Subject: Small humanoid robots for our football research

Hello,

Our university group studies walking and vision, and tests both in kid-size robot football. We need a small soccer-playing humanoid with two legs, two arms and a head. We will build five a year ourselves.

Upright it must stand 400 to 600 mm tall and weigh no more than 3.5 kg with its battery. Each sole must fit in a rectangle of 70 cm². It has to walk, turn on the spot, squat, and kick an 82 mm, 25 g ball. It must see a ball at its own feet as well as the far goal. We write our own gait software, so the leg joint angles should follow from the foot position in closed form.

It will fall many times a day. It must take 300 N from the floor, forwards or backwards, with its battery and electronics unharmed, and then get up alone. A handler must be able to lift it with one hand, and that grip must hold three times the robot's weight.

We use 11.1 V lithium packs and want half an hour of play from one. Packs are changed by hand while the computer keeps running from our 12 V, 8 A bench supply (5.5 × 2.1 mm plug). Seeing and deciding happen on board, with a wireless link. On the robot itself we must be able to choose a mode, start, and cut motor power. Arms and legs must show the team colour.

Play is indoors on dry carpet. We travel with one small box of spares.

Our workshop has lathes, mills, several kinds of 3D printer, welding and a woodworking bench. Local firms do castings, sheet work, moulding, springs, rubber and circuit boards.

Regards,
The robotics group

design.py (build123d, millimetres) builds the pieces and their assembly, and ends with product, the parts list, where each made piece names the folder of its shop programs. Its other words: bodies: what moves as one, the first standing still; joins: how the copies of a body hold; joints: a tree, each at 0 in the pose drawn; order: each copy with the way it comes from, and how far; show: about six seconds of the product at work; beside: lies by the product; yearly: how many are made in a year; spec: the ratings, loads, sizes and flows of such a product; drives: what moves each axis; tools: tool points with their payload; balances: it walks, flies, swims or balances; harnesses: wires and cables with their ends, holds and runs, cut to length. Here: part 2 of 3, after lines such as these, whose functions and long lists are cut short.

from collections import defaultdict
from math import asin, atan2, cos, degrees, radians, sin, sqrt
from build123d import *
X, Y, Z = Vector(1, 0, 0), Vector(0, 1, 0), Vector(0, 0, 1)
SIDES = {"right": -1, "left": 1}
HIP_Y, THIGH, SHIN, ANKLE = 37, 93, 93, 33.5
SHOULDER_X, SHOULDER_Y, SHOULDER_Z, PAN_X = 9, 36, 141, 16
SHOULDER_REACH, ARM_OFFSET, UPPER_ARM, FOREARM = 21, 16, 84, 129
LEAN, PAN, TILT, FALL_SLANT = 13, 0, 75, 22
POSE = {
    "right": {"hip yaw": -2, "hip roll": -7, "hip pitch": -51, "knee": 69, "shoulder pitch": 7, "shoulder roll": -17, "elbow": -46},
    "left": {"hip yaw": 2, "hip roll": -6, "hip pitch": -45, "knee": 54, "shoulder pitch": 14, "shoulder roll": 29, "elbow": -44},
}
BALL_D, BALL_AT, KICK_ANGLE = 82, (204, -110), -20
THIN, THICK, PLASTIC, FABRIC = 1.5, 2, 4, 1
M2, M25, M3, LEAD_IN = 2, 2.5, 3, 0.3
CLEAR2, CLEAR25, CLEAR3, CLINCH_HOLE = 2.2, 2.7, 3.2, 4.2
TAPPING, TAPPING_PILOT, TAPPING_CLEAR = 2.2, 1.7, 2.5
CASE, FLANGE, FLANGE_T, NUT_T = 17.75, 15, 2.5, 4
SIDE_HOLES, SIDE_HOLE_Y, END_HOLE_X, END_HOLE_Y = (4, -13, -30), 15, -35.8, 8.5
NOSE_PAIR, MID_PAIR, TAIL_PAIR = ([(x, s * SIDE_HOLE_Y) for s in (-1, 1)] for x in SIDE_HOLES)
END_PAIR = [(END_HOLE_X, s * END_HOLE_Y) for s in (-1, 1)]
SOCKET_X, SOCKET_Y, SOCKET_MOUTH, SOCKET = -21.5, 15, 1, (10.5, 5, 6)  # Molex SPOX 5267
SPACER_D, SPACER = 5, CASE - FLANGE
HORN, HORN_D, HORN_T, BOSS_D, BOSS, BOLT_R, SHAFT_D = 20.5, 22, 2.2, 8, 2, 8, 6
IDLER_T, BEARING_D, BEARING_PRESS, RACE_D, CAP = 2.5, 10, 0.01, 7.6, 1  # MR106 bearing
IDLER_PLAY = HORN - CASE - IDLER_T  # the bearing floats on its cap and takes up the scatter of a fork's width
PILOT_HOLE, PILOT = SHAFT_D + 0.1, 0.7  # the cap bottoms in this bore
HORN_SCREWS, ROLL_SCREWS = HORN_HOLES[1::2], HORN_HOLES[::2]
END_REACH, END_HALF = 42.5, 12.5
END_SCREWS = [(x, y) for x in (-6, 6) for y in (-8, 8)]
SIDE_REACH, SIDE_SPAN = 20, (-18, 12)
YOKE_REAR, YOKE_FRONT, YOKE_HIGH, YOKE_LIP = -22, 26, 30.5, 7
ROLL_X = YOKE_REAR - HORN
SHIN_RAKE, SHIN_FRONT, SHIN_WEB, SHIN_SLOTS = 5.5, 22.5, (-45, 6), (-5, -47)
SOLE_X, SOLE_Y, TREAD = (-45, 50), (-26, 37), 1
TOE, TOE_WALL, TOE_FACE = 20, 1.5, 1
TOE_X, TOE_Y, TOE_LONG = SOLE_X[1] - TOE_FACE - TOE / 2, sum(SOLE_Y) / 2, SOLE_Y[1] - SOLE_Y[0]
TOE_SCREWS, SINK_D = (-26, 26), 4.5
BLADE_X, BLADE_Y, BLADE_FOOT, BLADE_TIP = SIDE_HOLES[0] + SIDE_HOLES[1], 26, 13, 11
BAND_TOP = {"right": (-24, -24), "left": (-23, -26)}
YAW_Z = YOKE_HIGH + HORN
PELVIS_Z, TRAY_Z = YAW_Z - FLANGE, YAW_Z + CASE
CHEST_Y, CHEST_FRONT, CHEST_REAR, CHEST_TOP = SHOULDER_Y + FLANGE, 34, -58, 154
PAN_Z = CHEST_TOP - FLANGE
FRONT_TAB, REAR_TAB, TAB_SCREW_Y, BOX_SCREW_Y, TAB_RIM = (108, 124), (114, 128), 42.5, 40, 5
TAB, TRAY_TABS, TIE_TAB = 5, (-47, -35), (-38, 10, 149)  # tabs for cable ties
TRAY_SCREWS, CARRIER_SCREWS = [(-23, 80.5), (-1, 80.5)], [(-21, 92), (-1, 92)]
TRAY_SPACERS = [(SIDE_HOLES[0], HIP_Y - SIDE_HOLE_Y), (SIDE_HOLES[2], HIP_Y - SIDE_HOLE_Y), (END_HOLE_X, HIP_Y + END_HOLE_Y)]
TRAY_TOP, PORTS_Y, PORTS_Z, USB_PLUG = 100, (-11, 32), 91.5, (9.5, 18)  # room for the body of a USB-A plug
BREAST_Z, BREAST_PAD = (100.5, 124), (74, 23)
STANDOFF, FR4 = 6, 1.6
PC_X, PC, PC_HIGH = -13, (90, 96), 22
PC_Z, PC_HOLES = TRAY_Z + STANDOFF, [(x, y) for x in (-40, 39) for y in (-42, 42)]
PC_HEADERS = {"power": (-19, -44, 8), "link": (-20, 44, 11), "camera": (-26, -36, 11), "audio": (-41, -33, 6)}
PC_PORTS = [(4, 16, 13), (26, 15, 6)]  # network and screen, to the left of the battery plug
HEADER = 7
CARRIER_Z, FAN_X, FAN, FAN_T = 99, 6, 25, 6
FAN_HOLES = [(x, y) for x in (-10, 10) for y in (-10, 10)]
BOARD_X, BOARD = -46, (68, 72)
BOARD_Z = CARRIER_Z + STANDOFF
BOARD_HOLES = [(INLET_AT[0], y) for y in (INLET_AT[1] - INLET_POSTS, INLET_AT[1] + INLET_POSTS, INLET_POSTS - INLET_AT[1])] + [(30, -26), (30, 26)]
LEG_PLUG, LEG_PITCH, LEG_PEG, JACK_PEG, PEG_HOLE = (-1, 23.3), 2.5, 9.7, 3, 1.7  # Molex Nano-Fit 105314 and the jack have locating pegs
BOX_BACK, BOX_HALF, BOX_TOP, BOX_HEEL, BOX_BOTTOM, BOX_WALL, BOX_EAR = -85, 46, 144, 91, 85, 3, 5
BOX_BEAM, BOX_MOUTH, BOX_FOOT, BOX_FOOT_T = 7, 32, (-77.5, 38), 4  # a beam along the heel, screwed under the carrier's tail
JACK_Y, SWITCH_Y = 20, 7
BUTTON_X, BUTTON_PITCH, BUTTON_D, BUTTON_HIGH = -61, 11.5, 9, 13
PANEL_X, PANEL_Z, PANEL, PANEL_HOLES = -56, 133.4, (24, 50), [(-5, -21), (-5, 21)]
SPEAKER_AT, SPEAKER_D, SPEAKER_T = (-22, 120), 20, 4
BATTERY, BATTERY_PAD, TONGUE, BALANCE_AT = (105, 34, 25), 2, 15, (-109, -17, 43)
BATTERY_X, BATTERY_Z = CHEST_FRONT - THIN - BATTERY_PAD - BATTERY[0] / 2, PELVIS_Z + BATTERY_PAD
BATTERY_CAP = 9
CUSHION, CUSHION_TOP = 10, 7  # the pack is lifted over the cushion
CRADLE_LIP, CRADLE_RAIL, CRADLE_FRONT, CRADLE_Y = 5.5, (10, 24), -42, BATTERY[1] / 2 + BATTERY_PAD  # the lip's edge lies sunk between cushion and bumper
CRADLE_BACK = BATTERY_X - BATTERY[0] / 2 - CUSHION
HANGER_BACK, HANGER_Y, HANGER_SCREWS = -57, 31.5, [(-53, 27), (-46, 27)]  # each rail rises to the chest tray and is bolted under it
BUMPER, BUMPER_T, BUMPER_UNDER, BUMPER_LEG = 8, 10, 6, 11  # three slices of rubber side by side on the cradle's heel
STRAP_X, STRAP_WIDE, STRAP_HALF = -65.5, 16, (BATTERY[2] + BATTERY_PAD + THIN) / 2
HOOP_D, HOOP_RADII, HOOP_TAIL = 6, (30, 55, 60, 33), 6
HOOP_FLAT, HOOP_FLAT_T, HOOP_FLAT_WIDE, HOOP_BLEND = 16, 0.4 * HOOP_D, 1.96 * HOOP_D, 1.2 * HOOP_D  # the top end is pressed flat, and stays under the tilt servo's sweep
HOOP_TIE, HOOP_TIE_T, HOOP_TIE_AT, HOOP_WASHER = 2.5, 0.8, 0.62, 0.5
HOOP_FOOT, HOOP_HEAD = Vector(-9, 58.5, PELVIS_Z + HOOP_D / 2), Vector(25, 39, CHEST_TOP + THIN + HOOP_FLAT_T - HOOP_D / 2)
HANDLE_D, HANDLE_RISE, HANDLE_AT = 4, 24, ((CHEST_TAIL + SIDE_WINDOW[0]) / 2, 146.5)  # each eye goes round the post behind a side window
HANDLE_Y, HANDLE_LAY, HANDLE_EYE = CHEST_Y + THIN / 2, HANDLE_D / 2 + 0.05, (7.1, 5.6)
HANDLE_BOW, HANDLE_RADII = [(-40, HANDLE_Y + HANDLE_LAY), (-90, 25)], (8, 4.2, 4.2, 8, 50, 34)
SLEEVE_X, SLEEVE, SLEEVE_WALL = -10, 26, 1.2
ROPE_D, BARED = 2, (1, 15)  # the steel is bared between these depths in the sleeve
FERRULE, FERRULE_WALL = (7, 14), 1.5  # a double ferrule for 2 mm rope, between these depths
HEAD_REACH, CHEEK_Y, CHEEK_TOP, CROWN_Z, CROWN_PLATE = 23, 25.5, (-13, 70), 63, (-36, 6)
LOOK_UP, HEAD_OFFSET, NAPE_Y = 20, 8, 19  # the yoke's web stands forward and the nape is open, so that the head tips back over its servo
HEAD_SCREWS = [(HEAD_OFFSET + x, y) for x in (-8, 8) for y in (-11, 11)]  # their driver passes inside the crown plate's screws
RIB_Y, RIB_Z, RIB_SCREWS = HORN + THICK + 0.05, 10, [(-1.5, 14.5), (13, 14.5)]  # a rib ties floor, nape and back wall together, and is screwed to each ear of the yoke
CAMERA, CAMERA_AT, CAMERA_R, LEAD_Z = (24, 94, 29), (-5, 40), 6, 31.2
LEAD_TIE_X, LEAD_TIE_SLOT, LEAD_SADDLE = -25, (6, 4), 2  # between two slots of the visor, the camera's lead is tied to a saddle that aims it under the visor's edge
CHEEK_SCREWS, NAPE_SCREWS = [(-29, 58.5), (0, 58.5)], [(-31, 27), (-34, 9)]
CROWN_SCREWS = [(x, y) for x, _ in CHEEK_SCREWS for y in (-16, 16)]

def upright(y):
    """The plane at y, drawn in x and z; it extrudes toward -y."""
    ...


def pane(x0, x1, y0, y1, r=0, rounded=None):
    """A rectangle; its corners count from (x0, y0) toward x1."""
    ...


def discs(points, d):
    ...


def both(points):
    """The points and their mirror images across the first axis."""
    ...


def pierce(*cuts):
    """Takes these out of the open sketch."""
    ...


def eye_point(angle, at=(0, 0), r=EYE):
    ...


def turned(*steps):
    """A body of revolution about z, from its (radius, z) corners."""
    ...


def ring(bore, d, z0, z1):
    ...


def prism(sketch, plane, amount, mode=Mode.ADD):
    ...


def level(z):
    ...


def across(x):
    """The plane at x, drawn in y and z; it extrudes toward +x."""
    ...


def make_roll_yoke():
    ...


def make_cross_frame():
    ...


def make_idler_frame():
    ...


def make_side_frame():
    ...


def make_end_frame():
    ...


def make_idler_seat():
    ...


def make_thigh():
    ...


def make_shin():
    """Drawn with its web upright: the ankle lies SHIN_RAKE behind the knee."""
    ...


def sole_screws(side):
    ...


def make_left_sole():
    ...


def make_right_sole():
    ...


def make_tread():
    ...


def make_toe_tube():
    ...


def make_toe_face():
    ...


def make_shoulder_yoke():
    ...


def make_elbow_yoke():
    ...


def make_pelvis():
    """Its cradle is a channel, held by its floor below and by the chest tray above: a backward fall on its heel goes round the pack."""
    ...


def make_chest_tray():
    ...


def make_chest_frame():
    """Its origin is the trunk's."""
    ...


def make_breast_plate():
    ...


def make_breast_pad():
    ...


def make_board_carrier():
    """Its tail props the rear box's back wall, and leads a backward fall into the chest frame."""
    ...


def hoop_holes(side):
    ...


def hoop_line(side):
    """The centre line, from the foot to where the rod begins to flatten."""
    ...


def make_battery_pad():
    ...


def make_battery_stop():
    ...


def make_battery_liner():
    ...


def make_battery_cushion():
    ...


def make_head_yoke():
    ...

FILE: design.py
def make_idler_cap():
    tip = -IDLER_T - IDLER_PLAY - PILOT
    with BuildPart() as cap:
        turned((CLEAR25 / 2, tip), (SHAFT_D / 2 - LEAD_IN, tip), (SHAFT_D / 2, tip + LEAD_IN), (SHAFT_D / 2, 0), (RACE_D / 2, 0), (RACE_D / 2, CAP), (CLEAR25 / 2, CAP))
    return cap.part


def make_ring(bore, d, z0, z1):
    with BuildPart() as piece:
        ring(bore, d, z0, z1)
    return piece.part


def make_clinch_nut():
    with BuildPart() as nut:
        turned((M25 / 2, -0.9), (CLINCH_HOLE / 2, -0.9), (CLINCH_HOLE / 2, 0), (3.15, 0), (3.15, 1.5), (M25 / 2, 1.5))
    return nut.part


def hexagon(flats):
    with BuildSketch() as sketch:
        RegularPolygon(flats / 2, 6, major_radius=False)
    return sketch.sketch


def make_nut(d, flats, high):
    with BuildPart() as nut:
        extrude(hexagon(flats), high)
        extrude(discs([(0, 0)], d), high, mode=Mode.SUBTRACT)
    return nut.part


def make_lock_nut():
    with BuildPart() as nut:
        add(make_nut(M25, 5, 2))
        turned((M25 / 2, 2), (2.35, 2), (2, 2.75), (M25 / 2, 2.75))
    return nut.part


def make_cap_screw(d, long, head, key):
    with BuildPart() as screw:
        turned((0, -long), (d / 2, -long), (d / 2, 0), (head / 2, 0), (head / 2, d), (0, d))
        prism(hexagon(key), level(d), -0.55 * d, Mode.SUBTRACT)
    return screw.part


def make_round_screw(d, long, head, high, key):
    with BuildPart() as screw:
        turned((0, -long), (d / 2, -long), (d / 2, 0), (head / 2, 0), (0.46 * head, 0.4 * high), (0.25 * head, high), (0, high))
        prism(hexagon(key), level(high), -0.6 * high, Mode.SUBTRACT)
    return screw.part


def make_wafer_screw(d, long, head, high):
    with BuildPart() as screw:
        turned((0, -long), (d / 2, -long), (d / 2, 0), (head / 2, 0), (head / 2, high), (0, high))
        prism(hexagon(1.3), level(high), -0.9, Mode.SUBTRACT)
    return screw.part


def make_tapping_screw(long):
    with BuildPart() as screw:
        turned((0, -long), (0.2, -long), (TAPPING / 2, 1.8 - long), (TAPPING / 2, 0), (2.1, 0), (2.1, 1), (1.4, 1.8), (0, 1.8))
        for size in ((2, 0.5), (0.5, 2)):
            with Locations((0, 0, 1.8)):
                Box(*size, 2, mode=Mode.SUBTRACT)
    return screw.part


def make_sunk_screw(d, long, head):
    with BuildPart() as screw:
        turned((0, -long), (d / 2, -long), (d / 2, (d - head) / 2), (head / 2, 0), (0, 0))
        extrude(hexagon(1.3), -0.9, mode=Mode.SUBTRACT)
    return screw.part


def make_computer():
    back, front = -PC[0] / 2, PC[0] / 2
    with BuildPart() as computer:
        with BuildSketch():
            RectangleRounded(*PC, 2)
            pierce(discs(PC_HOLES, CLEAR3))
        extrude(amount=FR4)
        prism(pane(-14, 34, -45, 45, 1), level(FR4), PC_HIGH - FR4)
        with Locations((10, 0, PC_HIGH)), GridLocations(0, 5, 1, 17):  # heat sink fins
            Box(48, 3, 20, mode=Mode.SUBTRACT)
        prism(pane(34, front, -38, 38), level(FR4), PC_HIGH + 1.5 - FR4)
        for y in PORTS_Y:  # USB
            prism(pane(y - 2.8, y + 2.8, PORTS_Z - PC_Z - 6.25, PORTS_Z - PC_Z + 6.25), across(front), -9, Mode.SUBTRACT)
        prism(pane(-34, -22, 17, 19), across(front), -9, Mode.SUBTRACT)  # memory card
        for y, wide, high in PC_PORTS:
            prism(pane(back, back + 17, y - wide / 2, y + wide / 2), level(FR4), high)
            prism(pane(y - wide / 2 + 1, y + wide / 2 - 1, FR4 + 1, FR4 + high - 1), across(back), 10, Mode.SUBTRACT)
        for x, y, long in PC_HEADERS.values():
            prism(pane(x - long / 2, x + long / 2, y - 2.8, y + 2.8), level(FR4), HEADER - FR4)
    return computer.part


def make_fan():
    with BuildPart() as fan:
        with BuildSketch():
            RectangleRounded(FAN, FAN, 2)
            pierce(discs([(0, 0)], FAN - 2), discs(FAN_HOLES, CLEAR25))
            Circle(6)
            with PolarLocations(8.5, 7):
                Rectangle(7, 1, rotation=20)
        extrude(amount=FAN_T)
    return fan.part


def make_speaker():
    with BuildPart() as speaker:
        turned((0, 1), (8.5, 0.5), (8.5, 0), (SPEAKER_D / 2, 0), (SPEAKER_D / 2, 2), (6, 2.5), (6, SPEAKER_T), (0, SPEAKER_T))
    return speaker.part


def make_battery():
    with BuildPart() as battery:
        Box(*BATTERY, align=(Align.CENTER, Align.CENTER, Align.MIN))
        fillet(battery.edges(), 2)
        with BuildSketch(*[across(s * (BATTERY[0] / 2 - BATTERY_CAP)) for s in (-1, 1)]), Locations((0, BATTERY[2] / 2)):  # seams of the end caps
            Rectangle(BATTERY[1] + 2, BATTERY[2] + 2)
            RectangleRounded(BATTERY[1] - 0.6, BATTERY[2] - 0.6, 1.7, mode=Mode.SUBTRACT)
        extrude(amount=0.3, both=True, mode=Mode.SUBTRACT)
    return battery.part


def make_handle():
    """A loop of coated wire rope with an eye at each end. It stands out behind by its own spring, and gives way to hand, head and floor."""
    (reach, spread), (bare, coated), (mouth, end) = HANDLE_EYE, BARED, FERRULE
    strand = [(SLEEVE_X - bare, HANDLE_LAY), (SLEEVE_X + 1, HANDLE_LAY), (reach, spread)]
    half = [(x, HANDLE_Y - y) for x, y in strand] + [(x, HANDLE_Y + y) for x, y in strand[:0:-1]] + HANDLE_BOW
    tail = [(bare, HANDLE_LAY), (bare + 1, HANDLE_LAY), (mouth - 1, 0), (end, 0)]
    with BuildPart() as handle:
        with BuildLine() as path:
            FilletPolyline(*half, *[(x, -y) for x, y in half[::-1]], radius=HANDLE_RADII + HANDLE_RADII[::-1])
        with BuildSketch(Plane((*half[0], 0), z_dir=X)):
            Circle(HANDLE_D / 2)
        sweep(path=path.wire())
        for s in (-1, 1):
            with BuildSketch(Plane((SLEEVE_X - bare, s * (HANDLE_Y + HANDLE_LAY), 0), z_dir=-X)):
                Circle(HANDLE_LAY)
                Circle(ROPE_D / 2, mode=Mode.SUBTRACT)
            extrude(amount=coated - bare, mode=Mode.SUBTRACT)
            with BuildLine() as cut_end:
                FilletPolyline(*[(SLEEVE_X - depth, s * (HANDLE_Y - y)) for depth, y in tail], radius=1.5 * ROPE_D)
            with BuildSketch(Plane((SLEEVE_X - bare, s * (HANDLE_Y - HANDLE_LAY), 0), z_dir=-X)):
                Circle(ROPE_D / 2)
            sweep(path=cut_end.wire())
    return handle.part


def oval(span, wall):
    """The outline that far outside the handle's steel rope and its cut end, which lies span further in."""
    with BuildSketch() as sketch, Locations((HANDLE_LAY - span / 2, 0)):
        SlotCenterToCenter(span, ROPE_D + 2 * wall)
    return sketch.sketch


def make_handle_ferrule():  # crimped shut round both bared strands
    mouth, end = FERRULE
    with BuildPart() as ferrule:
        with BuildSketch():
            add(oval(HANDLE_LAY, FERRULE_WALL))
            pierce(discs([(0, 0), (HANDLE_LAY, 0)], ROPE_D))
        extrude(amount=end - mouth)
    return ferrule.part


def make_handle_sleeve():
    """Shrunk over the eye's two strands, the ferrule and the rope's cut end, and down on to the rope."""
    coat = (HANDLE_D - ROPE_D) / 2
    strands = [(depth, 2 * HANDLE_LAY, coat) for depth in (0, BARED[0])]
    ferrule = [(depth, HANDLE_LAY, FERRULE_WALL) for depth in FERRULE]
    rope = [(SLEEVE, 0.05, coat)]
    with BuildPart() as sleeve:
        for wall, mode in ((SLEEVE_WALL, Mode.ADD), (-0.1, Mode.SUBTRACT)):
            loft([level(depth) * oval(span, under + wall) for depth, span, under in strands + ferrule + rope], ruled=True, mode=mode)
    return sleeve.part


def make_hoop_tie():
    with BuildPart() as band:
        ring(HOOP_D, HOOP_D + 2 * HOOP_TIE_T, -HOOP_TIE / 2, HOOP_TIE / 2)
        with Locations((HOOP_D / 2 + HOOP_TIE_T / 2, 0)):
            Box(3, 4, 4, align=(Align.MIN, Align.CENTER, Align.CENTER))
    return band.part


def make_balance_plug():
    """JST XHP-4."""
    with BuildPart() as housing:
        extrude(pane(-5.35, 5.35, -2, 2), -7.5)
        extrude(pane(-6.15, 6.15, -2, 3.7), -0.8)
        with BuildSketch(level(-7.5)), GridLocations(2.5, 0, 4, 1):
            Rectangle(1, 1)
        extrude(amount=5, mode=Mode.SUBTRACT)
    return housing.part


def make_camera():
    deep, wide, high = CAMERA
    with BuildPart() as camera:
        with BuildSketch(Plane.XZ):
            RectangleRounded(deep, high, CAMERA_R)
        extrude(amount=wide / 2, both=True)
        fillet(camera.edges().group_by(Axis.Y)[0] + camera.edges().group_by(Axis.Y)[-1], 3)
        with BuildSketch(Plane.YZ):  # seam of the front shell
            Rectangle(wide + 2, high + 2)
            RectangleRounded(wide - 1, high - 1, 2.5, mode=Mode.SUBTRACT)
        extrude(amount=0.4, both=True, mode=Mode.SUBTRACT)
        with BuildSketch(level(high / 2)), Locations(*both([(3.5, 38)])):  # windows of the blue lamps
            RectangleRounded(4.5, 11, 1.5)
        extrude(amount=-0.5, mode=Mode.SUBTRACT)
        prism(discs([(0, 0)], 13), across(deep / 2), -1.5, Mode.SUBTRACT)  # lens
        with BuildSketch(across(deep / 2)):  # microphones
            with Locations((-37, 0), (37, 0)), GridLocations(3, 0, 3, 1):
                Rectangle(1.2, 10)
        extrude(amount=-0.8, mode=Mode.SUBTRACT)
    return camera.part


def make_button():
    with BuildPart() as button:
        extrude(pane(-3, 3, -3, 3), 3.6)
        turned((0, 3.6), (1.7, 3.6), (1.7, 6), (BUTTON_D / 2, 6), (BUTTON_D / 2, BUTTON_HIGH), (0, BUTTON_HIGH))
        fillet(button.edges().sort_by(Axis.Z)[-1], 1.5)
    return button.part


def bare_board(size, *holes):
    with BuildPart() as board:
        with BuildSketch():
            Rectangle(*size)
            pierce(*holes)
        extrude(amount=FR4)
    return board.part


def make_sub_controller():
    pegs = both([(LEG_PLUG[0] + s * LEG_PITCH, LEG_PLUG[1] + LEG_PEG) for s in (-1, 1)]) + [(JACK_PEG - BOARD[0] / 2, JACK_Y)]
    return bare_board(BOARD, discs(BOARD_HOLES, CLEAR25), discs(pegs, PEG_HOLE))


def make_button_board():
    return bare_board(PANEL, discs(PANEL_HOLES, TAPPING_CLEAR))


def make_ball():
    with BuildPart() as ball:
        Sphere(BALL_D / 2)
    return ball.part


# Links and joints

frame, joints = {}, []


def leg_turns(pose):
    shin = Rot(0, LEAN, 0) * Rot(0, 0, pose["hip yaw"]) * Rot(pose["hip roll"], 0, 0) * Rot(0, pose["hip pitch"] + pose["knee"], 0)
    up = (shin.inverse() * Pos(Z)).position
    return {**pose, "ankle pitch": degrees(atan2(up.X, up.Z)), "ankle roll": -degrees(asin(up.Y))}


def spot(where, point):
    return (where * Pos(*point)).position


def way(where, direction):
    return spot(where, direction) - where.position


def joint(name, on, moves, at, axis, angle, limits):
    base = frame[on] * Pos(*at)
    frame[moves] = base * Location((0, 0, 0), tuple(axis), angle)
    joints.append({"name": name, "type": "hinge", "on": on, "moves": moves, "at": base.position, "axis": way(base, axis), "range": [round(end - angle, 1) for end in sorted(limits)]})


def skeleton(hip_height):
    """The limits are each joint's own, and the controller keeps the limbs apart.

    The knee reaches 130 in a squat, and the hip yaw its ends with the other leg spread. Even then the roll servo meets the other hip at 55 to 60 outward,
    so the yaw ends at 55; with both toes turned out, the heels meet at 14 each. Rolled inward beyond about 45, a leg meets the other one even when that is spread.
    The arms home at 45 outward and swing past the hoops at 15 or more; they come further in only when raised forward."""
    joints.clear()
    frame["trunk"] = Pos(0, 0, hip_height) * Rot(0, LEAN, 0)
    for side, s in SIDES.items():
        angles = leg_turns(POSE[side])
        for name, on, moves, at, axis, limits in (
            ("hip yaw", None, "hip yoke", (0, s * HIP_Y, 0), Z, (-45 * s, 55 * s)),
            ("hip roll", "hip yoke", "hip block", (0, 0, 0), X, (-58, 58)),
            ("hip pitch", "hip block", "thigh", (0, 0, 0), Y, (-100, 25)),
            ("knee", "thigh", "shin", (0, 0, -THIGH), Y, (0, 130)),
            ("ankle pitch", "shin", "ankle block", (0, 0, -SHIN), Y, (-70, 70)),
            ("ankle roll", "ankle block", "foot", (0, 0, 0), X, (35 * s, -60 * s)),
            ("shoulder pitch", None, "shoulder", (SHOULDER_X, s * (SHOULDER_Y + HORN), SHOULDER_Z), Y, (-170, 170)),
            ("shoulder roll", "shoulder", "upper arm", (0, s * SHOULDER_REACH, -ARM_OFFSET), X, (-5 * s, 165 * s)),
            ("elbow", "upper arm", "forearm", (ARM_OFFSET, 0, -UPPER_ARM), Y, (-135, 25)),
        ):
            joint(f"{side} {name}", f"{side} {on}" if on else "trunk", f"{side} {moves}", at, axis, angles[name], limits)
    joint("neck pan", "trunk", "neck", (PAN_X, 0, PAN_Z + HORN + SIDE_REACH), Z, PAN, (-100, 100))
    joint("head tilt", "neck", "head", (0, 0, 0), Y, TILT, (-LOOK_UP, 78))


skeleton(0)
skeleton(ANKLE - frame["left foot"].position.Z)
trunk = frame["trunk"]

# Copies, in the order in which they go together. Screws in metal threads without a lock nut take medium threadlocker;
# those through the head bridge and the rear box take a cyanoacrylate one for plastics (Loctite 425), which leaves ABS sound.

places, bodies, joins, order, servos = defaultdict(list), {link: [] for link in (*frame, "ball")}, [], [], {}


def copy(piece, link, where):
    places[piece].append(where)
    bodies[link].append(f"{piece}-{len(places[piece])}")
    return bodies[link][-1]


def facing(where, origin, z, x=None):
    return where * Plane(origin, x_dir=x, z_dir=z).location


def put(steps, names, where=None, *moves):
    """One step; the moves lead from its place outward, in the coordinates of where."""
    step = {"put": [names] if isinstance(names, str) else names}
    if len(moves) == 1:
        step.update({"from": way(where, moves[0]).normalized(), "travel": round(moves[0].length, 1)})
    elif moves:
        step["path"] = [way(where, move) for move in moves]
    steps.append(step)
    return names


def fit(steps, piece, link, where, *moves):
    return put(steps, copy(piece, link, where), where, *moves)


def stick(steps, piece, link, where, on, how="glue", move=Z * 10):
    joins.append([fit(steps, piece, link, where, move), on, how])
    return joins[-1][0]


def fasten(steps, piece, link, where, points, out, travel=12):
    """Screws, nuts or spacers that bear on these points and come from out."""
    return put(steps, [copy(piece, link, facing(where, p, out)) for p in points], where, out * travel)


def clinch(steps, sheet, points, out):
    """Nuts pressed into a sheet of the trunk, which is too thin for a thread of its own."""
    joins.extend([nut, sheet, "press"] for nut in fasten(steps, "Clinch nut", "trunk", trunk, points, out, 6))


def at_z(points, z):
    return [(x, y, z) for x, y in points]


def at_y(points, y):
    return [(x, y, z) for x, z in points]


def aside(steps, name):
    """Opens a group that is built on the bench."""
    steps.append({"group": name, "steps": []})
    return steps[-1]["steps"]


def servo(steps, name, holder, driven, where, *moves):
    """The case sits on holder; the horn turns with the driven link."""
    axis = way(where, Z)
    mark = next(d for d in (way(frame[driven], X), way(frame[driven], Y)) if abs(d.dot(axis)) < 0.01)
    horn = Plane(where.position, x_dir=mark, z_dir=axis).location
    servos[name] = {"at": where, "horn at": horn, "holder": holder, "driven": driven,
                    "case": copy("Servo case", holder, where), "sockets": copy("Servo sockets", holder, where), "horn": copy("Servo horn", driven, horn),
                    "ring": copy("Thrust ring", holder, where * Pos(0, 0, CASE))}
    put(steps, [servos[name][part] for part in ("case", "sockets", "horn", "ring")], where, *moves)
    return where


def case_screws(steps, name, holes, faces=(-1, 1)):
    for s in faces:
        fasten(steps, "Frame screw", servos[name]["holder"], servos[name]["at"], at_z(holes, s * (FLANGE + THIN)), Z * s, 8)


def horn_screws(steps, name, sheet=THICK, holes=HORN_SCREWS):
    """Their length suits the sheet, so that no tip reaches the thrust ring under the horn."""
    unit = servos[name]
    fasten(steps, "Horn screw" if sheet == THICK else "Short horn screw", unit["driven"], unit["horn at"], at_z(holes, HORN + sheet), Z, 6)
    fasten(steps, "Centre screw", unit["driven"], unit["at"], [(0, 0, HORN + BOSS)], Z, 10)


def idler(steps, name, place, slide):
    """The free horn slides in behind the ear; its cap goes through the ear."""
    holder, driven, where = servos[name]["holder"], servos[name]["driven"], servos[name]["horn at"] * place
    bench = aside(steps, f"{name} idler")
    horn = fit(bench, "Idler horn", driven, where)
    outer, _ = put(bench, [copy("Bearing outer ring", driven, where), copy("Bearing inner ring", holder, where)], where, Z * 6)
    joins.append([outer, horn, "press"])
    put(steps, f"@{name} idler", Location(), slide)
    fit(steps, "Idler cap", holder, where, Z * 6)
    fasten(steps, "Centre screw", holder, where, [(0, 0, CAP)], Z, 10)
    fasten(steps, "Horn screw", driven, where, at_z(HORN_SCREWS, THICK), Z, 6)


def hinge(steps, name, group, away, brings_servo=False, slide=None):
    """A fork is hooked over the horn's boss and closed by the idler."""
    lift = way(servos[name]["at"], Z * (BOSS + 0.2))
    put(steps, f"@{group}", Location(), -lift if brings_servo else lift, away * 60)
    horn_screws(steps, name)
    idler(steps, name, Pos(0, 0, -HORN) * Rot(180, 0, 0), slide)


def end_frame(steps, name, holder, driven, where):
    """An end frame is bolted to the fork that is there, and takes its servo by the tail."""
    fit(steps, "End frame", holder, where, X * 20)
    fasten(steps, "Frame screw", holder, where, [(-END_REACH - THICK, y, z) for y, z in END_SCREWS], -X, 8)
    fasten(steps, "Frame nut", holder, where, [(THIN - END_REACH, y, z) for y, z in END_SCREWS], X)
    servo(steps, name, holder, driven, where, X * 20)
    case_screws(steps, name, END_PAIR)


def block(steps, side, part, yoke, limb, where, out):
    """Roll and pitch servo of a hip or ankle, built into the roll yoke; the pitch horn points along out."""
    link, roll, pitch = f"{side} {part} block", f"{side} {part} roll", f"{side} {part} pitch"
    bench = aside(steps, f"{roll} servo")
    seat = servo(bench, roll, link, yoke, facing(where, (ROLL_X, 0, 0), X, Z))
    fasten(bench, "Spacer", link, seat, at_z(NOSE_PAIR + END_PAIR, FLANGE), Z)
    fit(bench, "Cross frame", link, where, X * 20)
    fasten(bench, "Sunk frame screw", link, seat, at_z(NOSE_PAIR, CASE + THIN), Z)
    fasten(bench, "Long frame screw", link, seat, at_z(END_PAIR, CASE + THIN), Z)
    put(steps, f"@{roll} servo", where, -X * 20, -Z * 60)
    horn_screws(steps, roll, holes=ROLL_SCREWS)

    bench, front = aside(steps, f"{pitch} servo"), facing(where, (0, 0, 0), -X, Z)
    plate = fit(bench, "Idler frame", link, front)
    stick(bench, "Clinch nut", link, front * Pos(0, 0, THIN - SIDE_REACH), plate, "press")
    stick(bench, "Idler seat", link, facing(where, (SIDE_REACH, 0, 0), X, Z), plate)  # retaining compound holds it until the cap's screw does
    servo(bench, pitch, link, limb, facing(where, (0, 0, 0), Y * out, Z), -Y * out * 20)
    case_screws(bench, pitch, [(x, out * SIDE_HOLE_Y) for x in SIDE_HOLES[:2]])
    put(steps, f"@{pitch} servo", where, -Z * 60)
    case_screws(steps, pitch, [(x, -out * SIDE_HOLE_Y) for x in SIDE_HOLES[1:]])
    idler(steps, roll, Pos(0, 0, YOKE_FRONT - THICK - ROLL_X), way(where, -Z * 40))


def build_trunk():
    pelvis = fit(order, "Pelvis", "trunk", trunk * Pos(0, 0, PELVIS_Z))
    stick(order, "Battery pad", "trunk", trunk * Pos(BATTERY_X, 0, PELVIS_Z), pelvis)
    stick(order, "Battery stop", "trunk", facing(trunk, (CHEST_FRONT - THIN, 0, BATTERY_Z + BATTERY[2] / 2), -X, Y), pelvis)
    stick(order, "Battery cushion", "trunk", facing(trunk, (CRADLE_BACK, 0, PELVIS_Z + (THIN + CUSHION_TOP) / 2), X, Y), pelvis, move=Y * 10)
    for k in range(3):
        stick(order, "Bumper", "trunk", trunk * Pos(0, 0, PELVIS_Z) * upright(TONGUE - k * BUMPER_T).location, pelvis, move=-X * 15)
    for side, s in SIDES.items():
        servo(order, f"{side} hip yaw", "trunk", f"{side} hip yoke", facing(trunk, (0, s * HIP_Y, YAW_Z), -Z, X), -Z * 30)
        case_screws(order, f"{side} hip yaw", NOSE_PAIR + TAIL_PAIR, (1,))
        liner = trunk * Pos(0, 0, BATTERY_Z) * upright(s * (CRADLE_Y - BATTERY_PAD / 2) + BATTERY_PAD / 2).location
        stick(order, "Battery liner", "trunk", liner, pelvis, move=Z * s * 10)
    fasten(order, "Spacer", "trunk", trunk, at_z(both(TRAY_SPACERS), TRAY_Z - SPACER), Z)
    bench = aside(order, "tray")
    tray = fit(bench, "Chest tray", "trunk", trunk * Pos(0, 0, TRAY_Z))
    joins.extend([post, tray, "press"] for post in fasten(bench, "Computer standoff", "trunk", trunk * Pos(PC_X, 0), at_z(PC_HOLES, TRAY_Z), Z))
    for s in (-1, 1):
        clinch(bench, tray, at_y(TRAY_SCREWS, s * (CHEST_Y - THIN)), -Y * s)
    put(order, "@tray", trunk, Z * 30)
    fasten(order, "Long frame screw", "trunk", trunk, at_z(both(TRAY_SPACERS), TRAY_Z + THIN), Z)
    fasten(order, "Long frame screw", "trunk", trunk, at_z(both(HANGER_SCREWS), TRAY_Z + THIN), Z)
    fasten(order, "Lock nut", "trunk", trunk, at_z(both(HANGER_SCREWS), TRAY_Z - THIN), -Z)
    fit(order, "Computer", "trunk", trunk * Pos(PC_X, 0, PC_Z), Z * 0.5, -X * 100)
    fasten(order, "Computer screw", "trunk", trunk * Pos(PC_X, 0, PC_Z), at_z(PC_HOLES, FR4), Z, 30)

    chest = aside(order, "chest")
    clinch(chest, fit(chest, "Chest frame", "trunk", trunk), [(CHEST_REAR + THIN, s * BOX_SCREW_Y, sum(REAR_TAB) / 2) for s in (-1, 1)], X)
    bench = aside(chest, "breast")
    plate = fit(bench, "Breast plate", "trunk", trunk * Pos(CHEST_FRONT - 2 * THIN, 0, BREAST_Z[0]))
    clinch(bench, plate, [(CHEST_FRONT - 2 * THIN, s * TAB_SCREW_Y, sum(FRONT_TAB) / 2) for s in (-1, 1)], -X)
    put(chest, "@breast", trunk, -X * 10, -Z * 70)
    fasten(chest, "Short frame screw", "trunk", trunk, [(CHEST_FRONT, s * TAB_SCREW_Y, sum(FRONT_TAB) / 2) for s in (-1, 1)], X)
    stick(chest, "Breast pad", "trunk", facing(trunk, (CHEST_FRONT - THIN, 0, sum(BREAST_Z) / 2), X, Y), plate)
    for side, s in SIDES.items():
        servo(chest, f"{side} shoulder pitch", "trunk", f"{side} shoulder", facing(trunk, (SHOULDER_X, s * SHOULDER_Y, SHOULDER_Z), Y * s, Z), -Z * 10, -X * 90)
        case_screws(chest, f"{side} shoulder pitch", NOSE_PAIR + TAIL_PAIR, (1,))
    servo(chest, "neck pan", "trunk", "neck", trunk * Pos(PAN_X, 0, PAN_Z), -Z * 95)
    case_screws(chest, "neck pan", NOSE_PAIR + TAIL_PAIR, (1,))
    bench = aside(chest, "carrier")
    carrier = fit(bench, "Board carrier", "trunk", trunk * Pos(0, 0, CARRIER_Z))
    joins.extend([post, carrier, "press"] for post in fasten(bench, "Board standoff", "trunk", trunk * Pos(BOARD_X, 0), at_z(BOARD_HOLES, CARRIER_Z), Z))
    for s in (-1, 1):
        clinch(bench, carrier, at_y(CARRIER_SCREWS, s * (CHEST_Y - THIN)), -Y * s)
    clinch(bench, carrier, at_z(both([BOX_FOOT]), CARRIER_Z + THIN), Z)
    fit(bench, "Sub-controller", "trunk", trunk * Pos(BOARD_X, 0, BOARD_Z), Z * 30)
    fasten(bench, "Frame screw", "trunk", trunk * Pos(BOARD_X, 0, BOARD_Z), at_z(BOARD_HOLES, FR4), Z)
    fit(bench, "Fan", "trunk", trunk * Pos(FAN_X, 0, CARRIER_Z + THIN), Z * 20)
    fasten(bench, "Long cap screw", "trunk", trunk * Pos(FAN_X, 0, CARRIER_Z), at_z(FAN_HOLES, THIN + FAN_T), Z)
    fasten(bench, "Small nut", "trunk", trunk * Pos(FAN_X, 0, CARRIER_Z), at_z(FAN_HOLES, 0), -Z)
    put(chest, "@carrier", trunk, -Z * 60)
    put(order, "@chest", trunk, Z * 60)
    for s in (-1, 1):
        fasten(chest, "Short frame screw", "trunk", trunk, at_y(CARRIER_SCREWS, s * (CHEST_Y + THIN)), Y * s)
        fasten(order, "Short frame screw", "trunk", trunk, at_y(TRAY_SCREWS, s * (CHEST_Y + THIN)), Y * s)
    for side, s in SIDES.items():
        foot = trunk * Pos(HOOP_FOOT.X, s * HOOP_FOOT.Y, HOOP_FOOT.Z)
        (low, high), line = (hole + Z * HOOP_D / 2 for hole in hoop_holes(s)), hoop_line(s)
        hoop = fit(order, f"{side.capitalize()} hoop", "trunk", foot, X * 60)
        fasten(order, "Hoop washer", "trunk", foot, [low, high], Z, 8)
        fasten(order, "Hoop top screw", "trunk", foot, [high + Z * HOOP_WASHER], Z)
        fit(order, "Lock nut", "trunk", facing(foot, high - Z * (HOOP_FLAT_T + THIN), -Z, Y), Z * 6, Y * 20)
        fasten(order, "Hoop foot screw", "trunk", foot, [low - Z * (HOOP_D + THIN)], -Z, 14)
        fasten(order, "Lock nut", "trunk", foot, [low + Z * HOOP_WASHER], Z)
        joins.append([fit(order, "Hoop tie", "trunk", facing(foot, line @ HOOP_TIE_AT, line % HOOP_TIE_AT, (line % HOOP_TIE_AT).cross(Y))), hoop, "tie"])
        order[-1]["in_place"] = "tied"

def build_leg(side, s):
    hip, thigh, shin, ankle, foot = (f"{side} {link}" for link in ("hip yoke", "thigh", "shin", "ankle block", "foot"))
    fit(order, "Roll yoke", hip, frame[hip], -Z * 20)
    horn_screws(order, f"{side} hip yaw")
    block(order, side, "hip", hip, thigh, frame[f"{side} hip block"], s)

    bench = aside(order, thigh)
    fit(bench, "Thigh", thigh, frame[thigh])
    end_frame(bench, f"{side} knee", thigh, shin, facing(frame[thigh], (0, 0, -THIGH), Y * s, -Z))
    hinge(order, f"{side} hip pitch", thigh, way(frame[thigh], -Z), slide=way(frame[f"{side} hip block"], -Z * 35))

    bench, raked = aside(order, shin), frame[shin] * Rot(0, -SHIN_RAKE, 0)
    plate = fit(bench, "Shin", shin, raked)
    back = stick(bench, "Marker back", shin, facing(raked, (SHIN_FRONT, 0, sum(SHIN_WEB) / 2), X, Y), plate)
    stick(bench, "Leg marker", shin, facing(raked, (SHIN_FRONT + FABRIC, 0, sum(SHIN_WEB) / 2), X, Y), back, "sew")
    hinge(order, f"{side} knee", shin, way(frame[thigh], -Z), slide=way(raked, Vector(-35, 0, -20)))

    bench, sole = aside(order, foot), frame[foot] * Pos(0, 0, TREAD - ANKLE)
    plate = fit(bench, f"{side.capitalize()} sole", foot, sole)
    under_yoke, under_toe = sole_screws(s)
    fit(bench, "Roll yoke", foot, frame[foot] * Rot(180, 0, 0), -Z * 20)
    fasten(bench, "Sunk screw", foot, sole, at_z(under_yoke, 0), -Z)
    fasten(bench, "Small nut", foot, sole, at_z(under_yoke, 2 * THICK), Z)
    block(bench, side, "ankle", foot, shin, frame[ankle] * Rot(180, 0, 0), -s)
    toe = sole * Pos(TOE_X, s * TOE_Y, THICK + TOE / 2)
    tube = fit(bench, "Toe tube", foot, toe, X * 30)
    fasten(bench, "Sunk screw", foot, sole, at_z(under_toe, 0), -Z)
    for y in TOE_SCREWS:
        fit(bench, "Small nut", foot, toe * Pos(0, y, TOE_WALL - TOE / 2), Z * 5, Y * y / 2)
    stick(bench, "Toe face", foot, facing(toe, (TOE / 2, 0, 0), X, Y), tube)
    tread = copy("Tread", foot, sole * (Pos(0, 0, -TREAD) if s > 0 else Rot(180, 0, 0)))
    joins.append([put(bench, tread, sole, -Z * 10), plate, "glue"])
    hinge(order, f"{side} ankle pitch", foot, way(frame[ankle], -Z), True, way(frame[ankle], Vector(-24, 0, 30)))


def build_arm(side, s):
    shoulder, upper, fore = (f"{side} {link}" for link in ("shoulder", "upper arm", "forearm"))
    fit(order, "Shoulder yoke", shoulder, facing(frame[shoulder], (0, s * SHOULDER_REACH, -ARM_OFFSET), Y * s, -Z), Z * 20)
    horn_screws(order, f"{side} shoulder pitch")

    bench = aside(order, upper)
    fit(bench, "Elbow yoke", upper, facing(frame[upper], (ARM_OFFSET, 0, -UPPER_ARM), -Z, X))
    end_frame(bench, f"{side} shoulder roll", upper, shoulder, facing(frame[upper], (0, 0, 0), X, Z))
    hinge(order, f"{side} shoulder roll", upper, way(frame[shoulder], Y * s), True, way(frame[shoulder], Y * s * 30))

    bench, mount = aside(order, fore), frame[fore] * Pos(BLADE_X, 0)
    fit(bench, "Side frame", fore, mount * Rot(0, 0, 180))
    fit(bench, "Blade", fore, mount * Rot(0, 0, 90 - 90 * s), -Z * 20)
    fasten(bench, "Blade screw", fore, mount, at_z(HORN_SCREWS, THIN - SIDE_REACH), Z, 15)
    fasten(bench, "Small nut", fore, mount, at_z(HORN_SCREWS, -SIDE_REACH - PLASTIC), -Z)
    servo(bench, f"{side} elbow", fore, upper, facing(frame[fore], (0, 0, 0), Y * s, X), -Y * s * 20)
    case_screws(bench, f"{side} elbow", [(x, s * SIDE_HOLE_Y) for x in SIDE_HOLES[:2]])
    hinge(order, f"{side} elbow", fore, way(frame[upper], -Z), True, way(frame[fore], X * 30))


def build_head():
    neck, head = frame["neck"], frame["head"]
    fit(order, "Side frame", "neck", neck, Z * 20)
    horn_screws(order, "neck pan", THIN)
    servo(order, "head tilt", "neck", "head", facing(neck, (0, 0, 0), -Y, X), Y * 20)
    case_screws(order, "head tilt", [(x, -SIDE_HOLE_Y) for x in SIDE_HOLES[:2]])
    bench = aside(order, "head")
    bridge = fit(bench, "Head bridge", "head", head)
    fit(bench, "Head yoke", "head", head * Rot(180, 0, 0), Z * 20)
    fasten(bench, "Sunk screw", "head", head, at_z(HEAD_SCREWS, CAMERA_AT[1] - CAMERA[2] / 2), Z)
    for s in (-1, 1):
        fasten(bench, "Sunk screw", "head", head, at_y(RIB_SCREWS, s * CHEEK_Y), Y * s)
    joins.append([fit(bench, "Camera", "head", head * Pos(CAMERA_AT[0], 0, CAMERA_AT[1]), X * 40), bridge, "glue"])  # double-sided tape
    fit(bench, "Crown plate", "head", head * Pos(0, 0, CROWN_Z), Z * 10)
    fasten(bench, "Tapping screw", "head", head, at_z(CROWN_SCREWS, CROWN_Z + THICK), Z)
    hinge(order, "head tilt", "head", way(head, Z), slide=way(neck, -X * 30))
    for s in (-1, 1):
        put(order, copy("Cheek", "head", head * upright(s * (CHEEK_Y + PLASTIC / 2) + PLASTIC / 2).location), head, Y * s * 30)
        fasten(order, "Long tapping screw", "head", head, at_y(CHEEK_SCREWS + NAPE_SCREWS, s * (CHEEK_Y + PLASTIC)), Y * s)


def build_back():
    bench, panel = aside(order, "rear box"), trunk * Pos(PANEL_X, 0, PANEL_Z)
    box = fit(bench, "Rear box", "trunk", trunk)
    stick(bench, "Speaker", "trunk", facing(trunk, (BOX_BACK + BOX_WALL, *SPEAKER_AT), X), box)
    keys = aside(bench, "buttons")
    board = fit(keys, "Button board", "trunk", panel)
    for k, colour in enumerate(("Blue", "White", "Green")):
        stick(keys, f"{colour} button", "trunk", trunk * Pos(BUTTON_X, (k - 1) * BUTTON_PITCH, PANEL_Z + FR4), board, "solder")
    put(bench, "@buttons", trunk, -Z * 9, X * 30)
    fasten(bench, "Tapping screw", "trunk", panel, at_z(PANEL_HOLES, 0), -Z)
    put(order, "@rear box", trunk, -X * 50)
    fasten(order, "Long frame screw", "trunk", trunk, [(CHEST_REAR - BOX_EAR, s * BOX_SCREW_Y, sum(REAR_TAB) / 2) for s in (-1, 1)], -X, 35)
    fasten(order, "Long frame screw", "trunk", trunk, at_z(both([BOX_FOOT]), CARRIER_Z - BOX_FOOT_T), -Z)

    # Each end is bared; sleeve, ferrule and a length of the coat, for the eye, are slid on.
    # The end then goes through its window and back into its ferrule, which is crimped there on the steel
    bench, loop = aside(order, "handle"), trunk * Pos(HANDLE_AT[0], 0, HANDLE_AT[1]) * Rot(0, HANDLE_RISE, 0)
    seats = [facing(loop, (SLEEVE_X, s * HANDLE_Y, 0), -X, Y * s) for s in (-1, 1)]
    ferrules = put(bench, [copy("Handle ferrule", "trunk", seat * Pos(0, 0, FERRULE[0])) for seat in seats])
    handle = fit(bench, "Handle", "trunk", loop)
    bench[-1]["in_place"] = "threaded"
    for seat, ferrule in zip(seats, ferrules):
        joins.extend([[ferrule, handle, "crimp"], [fit(bench, "Handle sleeve", "trunk", seat), ferrule, "press"]])  # the sleeve is shrunk on by heat
        bench[-1]["along"] = handle
    put(order, "@handle")
    order[-1]["in_place"] = "threaded"
    joins.append([handle, "Chest frame-1", "tie"])

    battery = copy("Battery", "trunk", trunk * Pos(BATTERY_X, 0, BATTERY_Z))
    put(order, [battery, copy("Balance plug", "trunk", facing(trunk, BALANCE_AT, (1, 0, 2), Y))], trunk, Z * (CUSHION_TOP - BATTERY_PAD + 0.3), -X * 130)
    strap = fit(order, "Battery strap", "trunk", facing(trunk, (STRAP_X + STRAP_WIDE / 2, 0, (PELVIS_Z - THIN + BATTERY_Z + BATTERY[2]) / 2), X, Z))
    order[-1]["in_place"] = "wound"
    joins.extend([[strap, battery, "tie"], [strap, "Pelvis-1", "tie"]])
    for k, side in enumerate(SIDES, 1):
        under = f"Elbow yoke-{k}"
        for piece, top in zip(("Under band", "Arm band"), BAND_TOP[side]):
            band = fit(order, piece, f"{side} upper arm", frame[f"{side} upper arm"] * Pos(0, 0, top))
            order[-1]["in_place"] = "wound"
            joins.append([band, under, "tie"])
            under = band


build_trunk()
for side, s in SIDES.items():
    build_leg(side, s)
for side, s in SIDES.items():
    build_arm(side, s)
build_head()
build_back()
fit(order, "Ball", "ball", Pos(*BALL_AT, BALL_D / 2), Z * 40)
joints.append({"name": "ball", "type": "slide", "on": "trunk", "moves": "ball", "at": places["Ball"][0].position, "axis": (*eye_point(KICK_ANGLE, r=1), 0), "range": [0, 250], "loose": True})

# Wiring. The leads are sized for every servo on them at stall, and no SPOX contact, 3 A, feeds more than two servos, 2.8 A.
# VBAT, 11.1 V from the pack, 5.2 A while walking, 16 A in getting up, 29 A for seconds with all servos at stall: Battery lead to J1, 25 A blade fuse, ideal diode.
# VJACK, 12 V from an 8 A bench supply: 7.5 A blade fuse, ideal diode. Of pack and supply, the higher one feeds VIN.
# VDXL, switched by the sub-controller and dropped by the reset button: nine chains, each servo with its own driver and encoder on DATA.
#   J3, J4, a loom to each leg: hip roll and hip pitch behind a resettable 3 A fuse; behind one of 5 A the knee and, from a splice, both ankle servos.
#   Each behind a resettable 3 A fuse: J5, J6, shoulder pitch and hip yaw; J12, J13, shoulder roll and elbow; J7, neck pan and head tilt.
# VSYS, 9.6 to 12.6 V behind a 2 A fuse and the main switch: computer, 0.8 A, by Computer supply from J8; fan, 0.05 A, 0.2 A fuse, by Fan lead from J11.
# USB 5 V from the computer: camera, 0.25 A, by Camera lead; data to the sub-controller by Computer link to J9.
# +3V3: buttons by Button lead from J10. The computer's amplifier drives the speaker by Speaker lead.

CHAINS = {"J5": "VTRUNK_R", "J6": "VTRUNK_L", "J7": "VNECK", "J12": "VARM_R", "J13": "VARM_L"}
LEG_CHAINS = {"J3": ("VHIP_R", "VSHANK_R"), "J4": ("VHIP_L", "VSHANK_L")}
SERVO_AMPS, PACK_AMPS = 1.4, 25
harnesses = []


def plug(on, by, where, at, out, row=X, **more):
    return {"on": on, "by": by, "at": spot(where, at), "out": way(where, out), "row": way(where, row), **more}


def socket(name, where, toward):
    """That one of a servo's two sockets which lies toward this side."""
    unit = servos[name]
    side = round(way(unit["at"], Y).dot(way(where, toward)))
    return plug(unit["sockets"], "SPOX 3", unit["at"], (SOCKET_X, side * SOCKET_Y, SOCKET_MOUTH), Z, X * side, keyed="both sockets are alike on the bus")


def header(name, by):
    return plug("Computer-1", by, trunk * Pos(PC_X, 0, PC_Z), (*PC_HEADERS[name][:2], HEADER), Z)


def controller(ref):
    keyed = "the five sockets have the same bus and the same 3 A fuse" if ref in CHAINS else "both leg sockets are wired and fused alike" if ref in LEG_CHAINS else None
    return {"board": "Sub-controller-1", "ref": ref, **({"keyed": keyed} if keyed else {})}


def on_link(link, piece):
    return next(name for name in bodies[link] if name.startswith(piece))


def tie(to, where, at, along):
    return {"tie": to, "at": spot(where, at), "along": way(where, along).normalized()}


def past(where, *points):
    return [spot(where, p) for p in points]


def harness(name, first, *stops, wires=(), covers=(), after=None):
    """From end to end, by free lengths, points and holds. covers: those of the first stretches, in turn."""
    holds, runs = {}, [{"via": ["a"]}]
    for stop in stops[:-1]:
        if isinstance(stop, dict):
            hold = f"hold {len(runs)}"
            holds[hold] = stop
            runs[-1]["via"].append(hold)
            runs.append({"via": [hold]})
        else:
            runs[-1]["via"].append(stop)
    runs[-1]["via"].append("b")
    for run, cover in zip(runs, covers):
        run["cover"] = cover
    harnesses.append({"name": name, "ends": {"a": first, "b": stops[-1]}, "holds": holds, "runs": runs,
                      "wires": [[net, f"a.{pin}", f"b.{pin}", size, amps] for pin, (net, size, amps) in enumerate(wires, 1)],
                      **({"after": after} if after else {})})


def bus_wires(supply, feeds, gauge=24):
    """Ground, supply and data for that many servos."""
    amps = round(feeds * SERVO_AMPS, 1)
    return [("GND", f"AWG{gauge} silicone black", amps), (supply, f"AWG{gauge} silicone black", amps), ("DATA", "AWG24 silicone black", 0.02)]


def bus_lead(name, feeds, first, *stops, **more):
    harness(f"{name.capitalize()} lead", first, *stops, wires=bus_wires(CHAINS.get(first.get("ref"), "VDXL"), feeds), **more)


def wire_leg(side, s):
    yaw, roll, pitch, knee, ankle, heel = (f"{side} {name}" for name in ("hip yaw", "hip roll", "hip pitch", "knee", "ankle pitch", "ankle roll"))
    hip, thigh, shin, low = frame[f"{side} hip block"], frame[f"{side} thigh"], frame[f"{side} shin"] * Rot(0, -SHIN_RAKE, 0), frame[f"{side} ankle block"]
    thigh_plate, shin_plate, ref = on_link(f"{side} thigh", "Thigh"), on_link(f"{side} shin", "Shin"), "J4" if s > 0 else "J3"
    bus_lead(yaw, 1, socket(f"{side} shoulder pitch", trunk, -X),
             76, *past(trunk, (-12, s * 44, 119), (-27, s * 45, 114), (-34, s * 52, 104)),
             {**tie("Chest tray-1", trunk, (TRAY_TABS[1], s * (CHEST_Y + 1.5), 78), -Z), "after": "@chest"},
             50, *past(trunk, (-35, s * 58, 62), (-32, s * 57, 46), (-25, s * 54, 41.5)),
             {**socket(yaw, trunk, Y * s), "after": "@chest"}, after=servos[f"{side} shoulder pitch"]["case"])
    # The loom is plugged and tied at the ankle on the bench, and led up the leg once the foot is on
    (upper, shank), later = LEG_CHAINS[ref], {"after": f"@{side} foot"}
    harnesses.append({
        "name": f"{side.capitalize()} leg loom",
        "after": servos[ankle]["case"],
        "ends": {"board": controller(ref) | later, "roll": socket(roll, hip, Y * s) | later, "knee": socket(knee, thigh, X) | later, "ankle": socket(ankle, low, X),
                 "splice": {"by": "splice", "body": f"{side} thigh", "at": spot(thigh, (8, s * 24.5, -41)), "along": way(thigh, -Z)}},
        "holds": {"tray": tie("Chest tray-1", trunk, (TRAY_TABS[0], s * (CHEST_Y + 2.7), 78), -Z) | later,
                  "hip": tie(servos[roll]["case"], hip, (ROLL_X + 2, s * 16, 2), (1, 0, -0.3)) | later,  # round the case between its flanges, clear of the horn
                  "thigh": tie(thigh_plate, thigh, (9, s * 24.7, -26), -Z) | later,
                  "over knee": tie(servos[knee]["case"], thigh, (0, s * 19.6, -66), -Z) | later,
                  "shin": tie(shin_plate, shin, (10, s * 24.5, -23), -Z) | later,
                  "over ankle": tie(shin_plate, shin, (4, s * 24.5, -70), (-0.6, 0, -1)) | later,
                  "instep": tie(on_link(f"{side} ankle block", "Idler frame"), low, (0, s * 4, -14.3), X)},
        "runs": [{"via": ["board", 40, *past(trunk, (-47, s * 52, 104)), "tray"], "cover": "braid"},
                 {"via": ["tray", 132, *past(trunk, (-53, s * 60, 55), (-58, s * 62, 35)), *past(hip, (-56, s * 24, 14)), "hip"], "cover": "braid"},
                 {"via": ["hip", 31, *past(hip, (-34, s * 15.3, -5), (-34, s * 15.3, -17)), "roll"]},
                 {"via": ["hip", 84, *past(hip, (-31, s * 22, -2), (-22, s * 29, 0), (-9, s * 30, 3)), *past(thigh, (5, s * 29, -10)), "thigh"], "cover": "braid"},
                 {"via": ["thigh", 15.5, "splice"]},
                 {"via": ["splice", 44, *past(thigh, (16, s * 22, -54), (21, s * 11, -68)), "knee"]},
                 {"via": ["splice", 28, "over knee"]},
                 {"via": ["over knee", 68, *past(shin, (-3, s * 28, 0)), "shin", 48, *past(shin, (11, s * 24.5, -48)), "over ankle",
                          76, *past(low, (-4, s * 29, 6), (-10, s * 28, -8), (-10, s * 16, -13)), "instep"], "cover": "braid"},
                 {"via": ["instep", 53, *past(low, (15.5, s * 5, -8), (15.5, s * 8, 13)), "ankle"]}],
        "wires": [[net, f"{first}.{pin}", f"{last}.{k}", size, amps]
                  for first, pins, last, wires in (("board", (2, 1, 3), "roll", bus_wires(upper, 2)), ("board", (5, 6, 4), "splice", bus_wires(shank, 3, 22)),
                                                   ("splice", (1, 2, 3), "knee", bus_wires(shank, 1)), ("splice", (1, 2, 3), "ankle", bus_wires(shank, 2)))
                  for k, (pin, (net, size, amps)) in enumerate(zip(pins, wires), 1)],
    })
    # The pitch servos' rear sockets end up inside the cross frames, so they are plugged on the bench
    bus_lead(pitch, 1, {**socket(roll, hip, -Y * s), "after": f"@{pitch} servo"},
             62, *past(hip, (-33, -s * 19.5, -21.5), (-26, -s * 20, -21.5), (-21, -s * 13, -21.5), (-21, s * 6, -21.5)),
             socket(pitch, hip, -X), after=servos[pitch]["case"])
    bus_lead(heel, 1, socket(ankle, low, -X),
             52, *past(low, (-17, s * 8, 29), (-20, s * 13, 37), (-27, s * 16, 39), (-34, s * 15.5, 30)),
             {**socket(heel, low, Y * s), "after": f"@{ankle} servo"}, after=servos[ankle]["case"])


def wire_arm(side, s):
    pitch, roll, elbow = (f"{side} {name}" for name in ("shoulder pitch", "shoulder roll", "elbow"))
    upper, fore = frame[f"{side} upper arm"], frame[f"{side} forearm"]
    bus_lead(pitch, 2, controller("J6" if s > 0 else "J5"),
             98, *past(trunk, (-26, s * 28, 122), (-13, s * 41, 108), (9, s * 43, 104), (25, s * 44, 109)),
             socket(pitch, trunk, X), after=servos[pitch]["case"])
    bus_lead(roll, 2, controller("J13" if s > 0 else "J12"),
             62, *past(trunk, (-42, s * 29, 128), (-47, s * 36, 152)),
             tie("Chest frame-1", trunk, (-34, s * 44, CHEST_TOP + THIN + 1.8), X),
             150, *past(trunk, (-15, s * 46, 162), (-6, s * 62, 158), (3, s * 82, 149)), *past(upper, (-4, s * 26, 2)),
             tie(servos[roll]["case"], upper, (0, s * 15.5, SIDE_HOLES[1]), (1, -s * 0.4, 0)),
             20, *past(upper, (8, s * 15, -16)),
             socket(roll, upper, Y * s), covers=["braid", "braid"], after="Sub-controller-1")
    bus_lead(elbow, 1, socket(roll, upper, -Y * s),
             42, *past(upper, (8, -s * 15.5, -31), (14, -s * 17, -41)),
             tie(on_link(f"{side} upper arm", "Elbow yoke"), upper, (11, -s * 18.5, -54), (-0.6, 0, -1)),
             84, *past(upper, (2, -s * 12, -60), (8, -s * 2, -54), (16, -s * 6, -62)),
             tie(servos[elbow]["case"], fore, (SIDE_HOLES[2], -s * 8, 14.6), -X),
             32, *past(fore, (-36, -s * 2, 15), (-28, s * 8.5, 15)),
             socket(elbow, fore, Z), after=f"@{side} forearm")


def wire_head():
    neck, head, (x, y, z) = frame["neck"], frame["head"], TIE_TAB
    bus_lead("neck pan", 2, controller("J7"),
             78, *past(trunk, (-34, -8, 128), (-30, -2, 144), (-15, -15.3, 146.5)),
             socket("neck pan", trunk, -Y), after=servos["neck pan"]["case"])
    bus_lead("head tilt", 1, socket("neck pan", trunk, Y),
             50, *past(trunk, (-15, 15.3, 146.5), (-33, 11, 138)),
             tie("Chest frame-1", trunk, (x - 1.8, y, z), Z),
             140, *past(trunk, (-48, 8, 180), (-52, 2, 200), (-36, -6, 200)),
             tie(servos["head tilt"]["case"], neck, (-32, -8, 14.4), X),
             14, socket("head tilt", neck, Z), covers=["braid", "braid"], after=servos["neck pan"]["case"])
    # The camera's own cable is too stiff for the neck: four fine-stranded wires, twisted from end to end, take its place.
    # They are tied to the visor and to the chest, and lie in spiral wrap from the visor on
    harness("Camera lead", plug("Camera-1", "lead", head, (CAMERA_AT[0] - CAMERA[0] / 2, 0, LEAD_Z), -X, Y, pitch=1),
            8.2, tie("Head bridge-1", head, (LEAD_TIE_X, 0, LEAD_Z - LEAD_SADDLE / 2), (-LEAD_TIE_SLOT[0], 0, -LEAD_SADDLE)),
            165, *past(trunk, (24, -2, 224), (-8, -7, 217), (-42, -10, 200), (-49, -10, 179)),
            tie("Chest frame-1", trunk, (x - 2.6, -y, z - 3), (0.25, 0, -1)),
            82, *past(trunk, (-38, -20, 133), (-38, -39, 118)),
            header("camera", "JST PH 4"), covers=["twisted", "grey spiral", "grey spiral"],
            wires=[(net, f"AWG28 silicone {colour}", amps) for net, colour, amps in (("VUSB", "red", 0.25), ("USB_DM", "white", 0.02), ("USB_DP", "green", 0.02), ("GND", "black", 0.25))])


def wire_trunk():
    rear = BATTERY_X - BATTERY[0] / 2
    harness("Computer supply", controller("J8"),
            32, *past(trunk, (-36, -46, 103)),
            header("power", "JST PH 2"),
            wires=[("VSYS", "AWG24 silicone red", 0.8), ("GND", "AWG24 silicone black", 0.8)])
    harness("Computer link", controller("J9"),
            32, *past(trunk, (-36, 46, 103)),
            header("link", "JST PH 4"), covers=["twisted"],
            wires=[(net, f"AWG28 {colour}", 0.02) for net, colour in (("VUSB", "red"), ("USB_DM", "white"), ("USB_DP", "green"), ("GND", "black"))])
    harness("Fan lead", plug("Fan-1", "lead", trunk, (FAN_X - FAN / 2, 7, CARRIER_Z + 6), -X, Y, pitch=1),
            26, *past(trunk, (-11, 6, 112), (-14, 2, 118)),
            controller("J11"),
            wires=[("VFAN", "AWG28 red", 0.05), ("GND", "AWG28 black", 0.05)], after="Fan-1")
    harness("Button lead", controller("J10"),
            76, *past(trunk, (-27, 5, 128), (-34, 1, 140), (-43, 1, 148)),
            {"board": "Button board-1", "ref": "J1"},
            wires=[(net, f"AWG28 {colour}", 0.01) for net, colour in (("+3V3", "red"), ("MODE", "blue"), ("START", "green"), ("NRST", "white"), ("GND", "black"))],
            after="Sub-controller-1")
    harness("Speaker lead", plug("Speaker-1", "lead", trunk, (BOX_BACK + BOX_WALL + SPEAKER_T, *SPEAKER_AT), X, Y, pitch=2),
            65, *past(trunk, (-66, -28, 122), (-60, -39, 105)),
            header("audio", "PicoBlade 2"),
            wires=[("SPK+", "AWG28 red", 0.25), ("SPK-", "AWG28 black", 0.25)])
    # The pack's leads loop out to the right, inside the lines from the bumper to the heels and to the rear box, so the floor doesn't reach them
    harness("Battery lead", plug("Battery-1", "lead", trunk, (rear, -6, 53), (-1, -0.5, 0), Z, pitch=4),
            68, *past(trunk, (-85, -17, 52), (-87, -30, 54), (-81, -35, 62), (-75, -26, 68)),
            controller("J1"),
            wires=[("GND", "AWG14 silicone black", PACK_AMPS), ("VBAT", "AWG14 silicone red", PACK_AMPS)])
    harness("Balance lead", plug("Battery-1", "lead", trunk, (rear, -10, 60), -X, Y, pitch=1.2),
            52, *past(trunk, (-92, -10, 63), (-104, -13, 57)),
            plug("Balance plug-1", "JST XH 4", places["Balance plug"][0], (0, 0, 0), Z, drawn="Balance plug-1"),
            wires=[(f"CELL{k}", f"AWG26 silicone {colour}", 0.1) for k, colour in enumerate(("black", "yellow", "yellow", "red"))])


for side, s in SIDES.items():
    wire_leg(side, s)
    wire_arm(side, s)
wire_head()
wire_trunk()


def copies(name, piece):
    return [where * piece for where in places[name]]


if __name__ == "__main__":
    assembly = Compound(children=[
        *copies("Pelvis", make_pelvis()),  # Pelvis
        *copies("Chest tray", make_chest_tray()),  # Chest tray
        *copies("Chest frame", make_chest_frame()),  # Chest frame
        *copies("Breast plate", make_breast_plate()),  # Breast plate
        *copies("Board carrier", make_board_carrier()),  # Board carrier
        *copies("Roll yoke", make_roll_yoke()),  # Roll yoke
        *copies("Cross frame", make_cross_frame()),  # Cross frame
        *copies("Idler frame", make_idler_frame()),  # Idler frame
        *copies("Side frame", make_side_frame()),  # Side frame
        *copies("End frame", make_end_frame()),  # End frame
        *copies("Thigh", make_thigh()),  # Thigh
        *copies("Shin", make_shin()),  # Shin
        *copies("Left sole", make_left_sole()),  # Left sole
        *copies("Right sole", make_right_sole()),  # Right sole
        *copies("Shoulder yoke", make_shoulder_yoke()),  # Shoulder yoke
        *copies("Elbow yoke", make_elbow_yoke()),  # Elbow yoke
        *copies("Head yoke", make_head_yoke()),  # Head yoke
        *copies("Idler seat", make_idler_seat()),  # Idler seat
        *copies("Toe tube", make_toe_tube()),  # Toe tube
        *copies("Tread", make_tread()),  # Tread
        *copies("Toe face", make_toe_face()),  # Toe face
        *copies("Breast pad", make_breast_pad()),  # Breast pad
        *copies("Battery pad", make_battery_pad()),  # Battery pad
        *copies("Battery stop", make_battery_stop()),  # Battery stop
        *copies("Battery liner", make_battery_liner()),  # Battery liner
        *copies("Battery cushion", make_battery_cushion()),  # Battery cushion
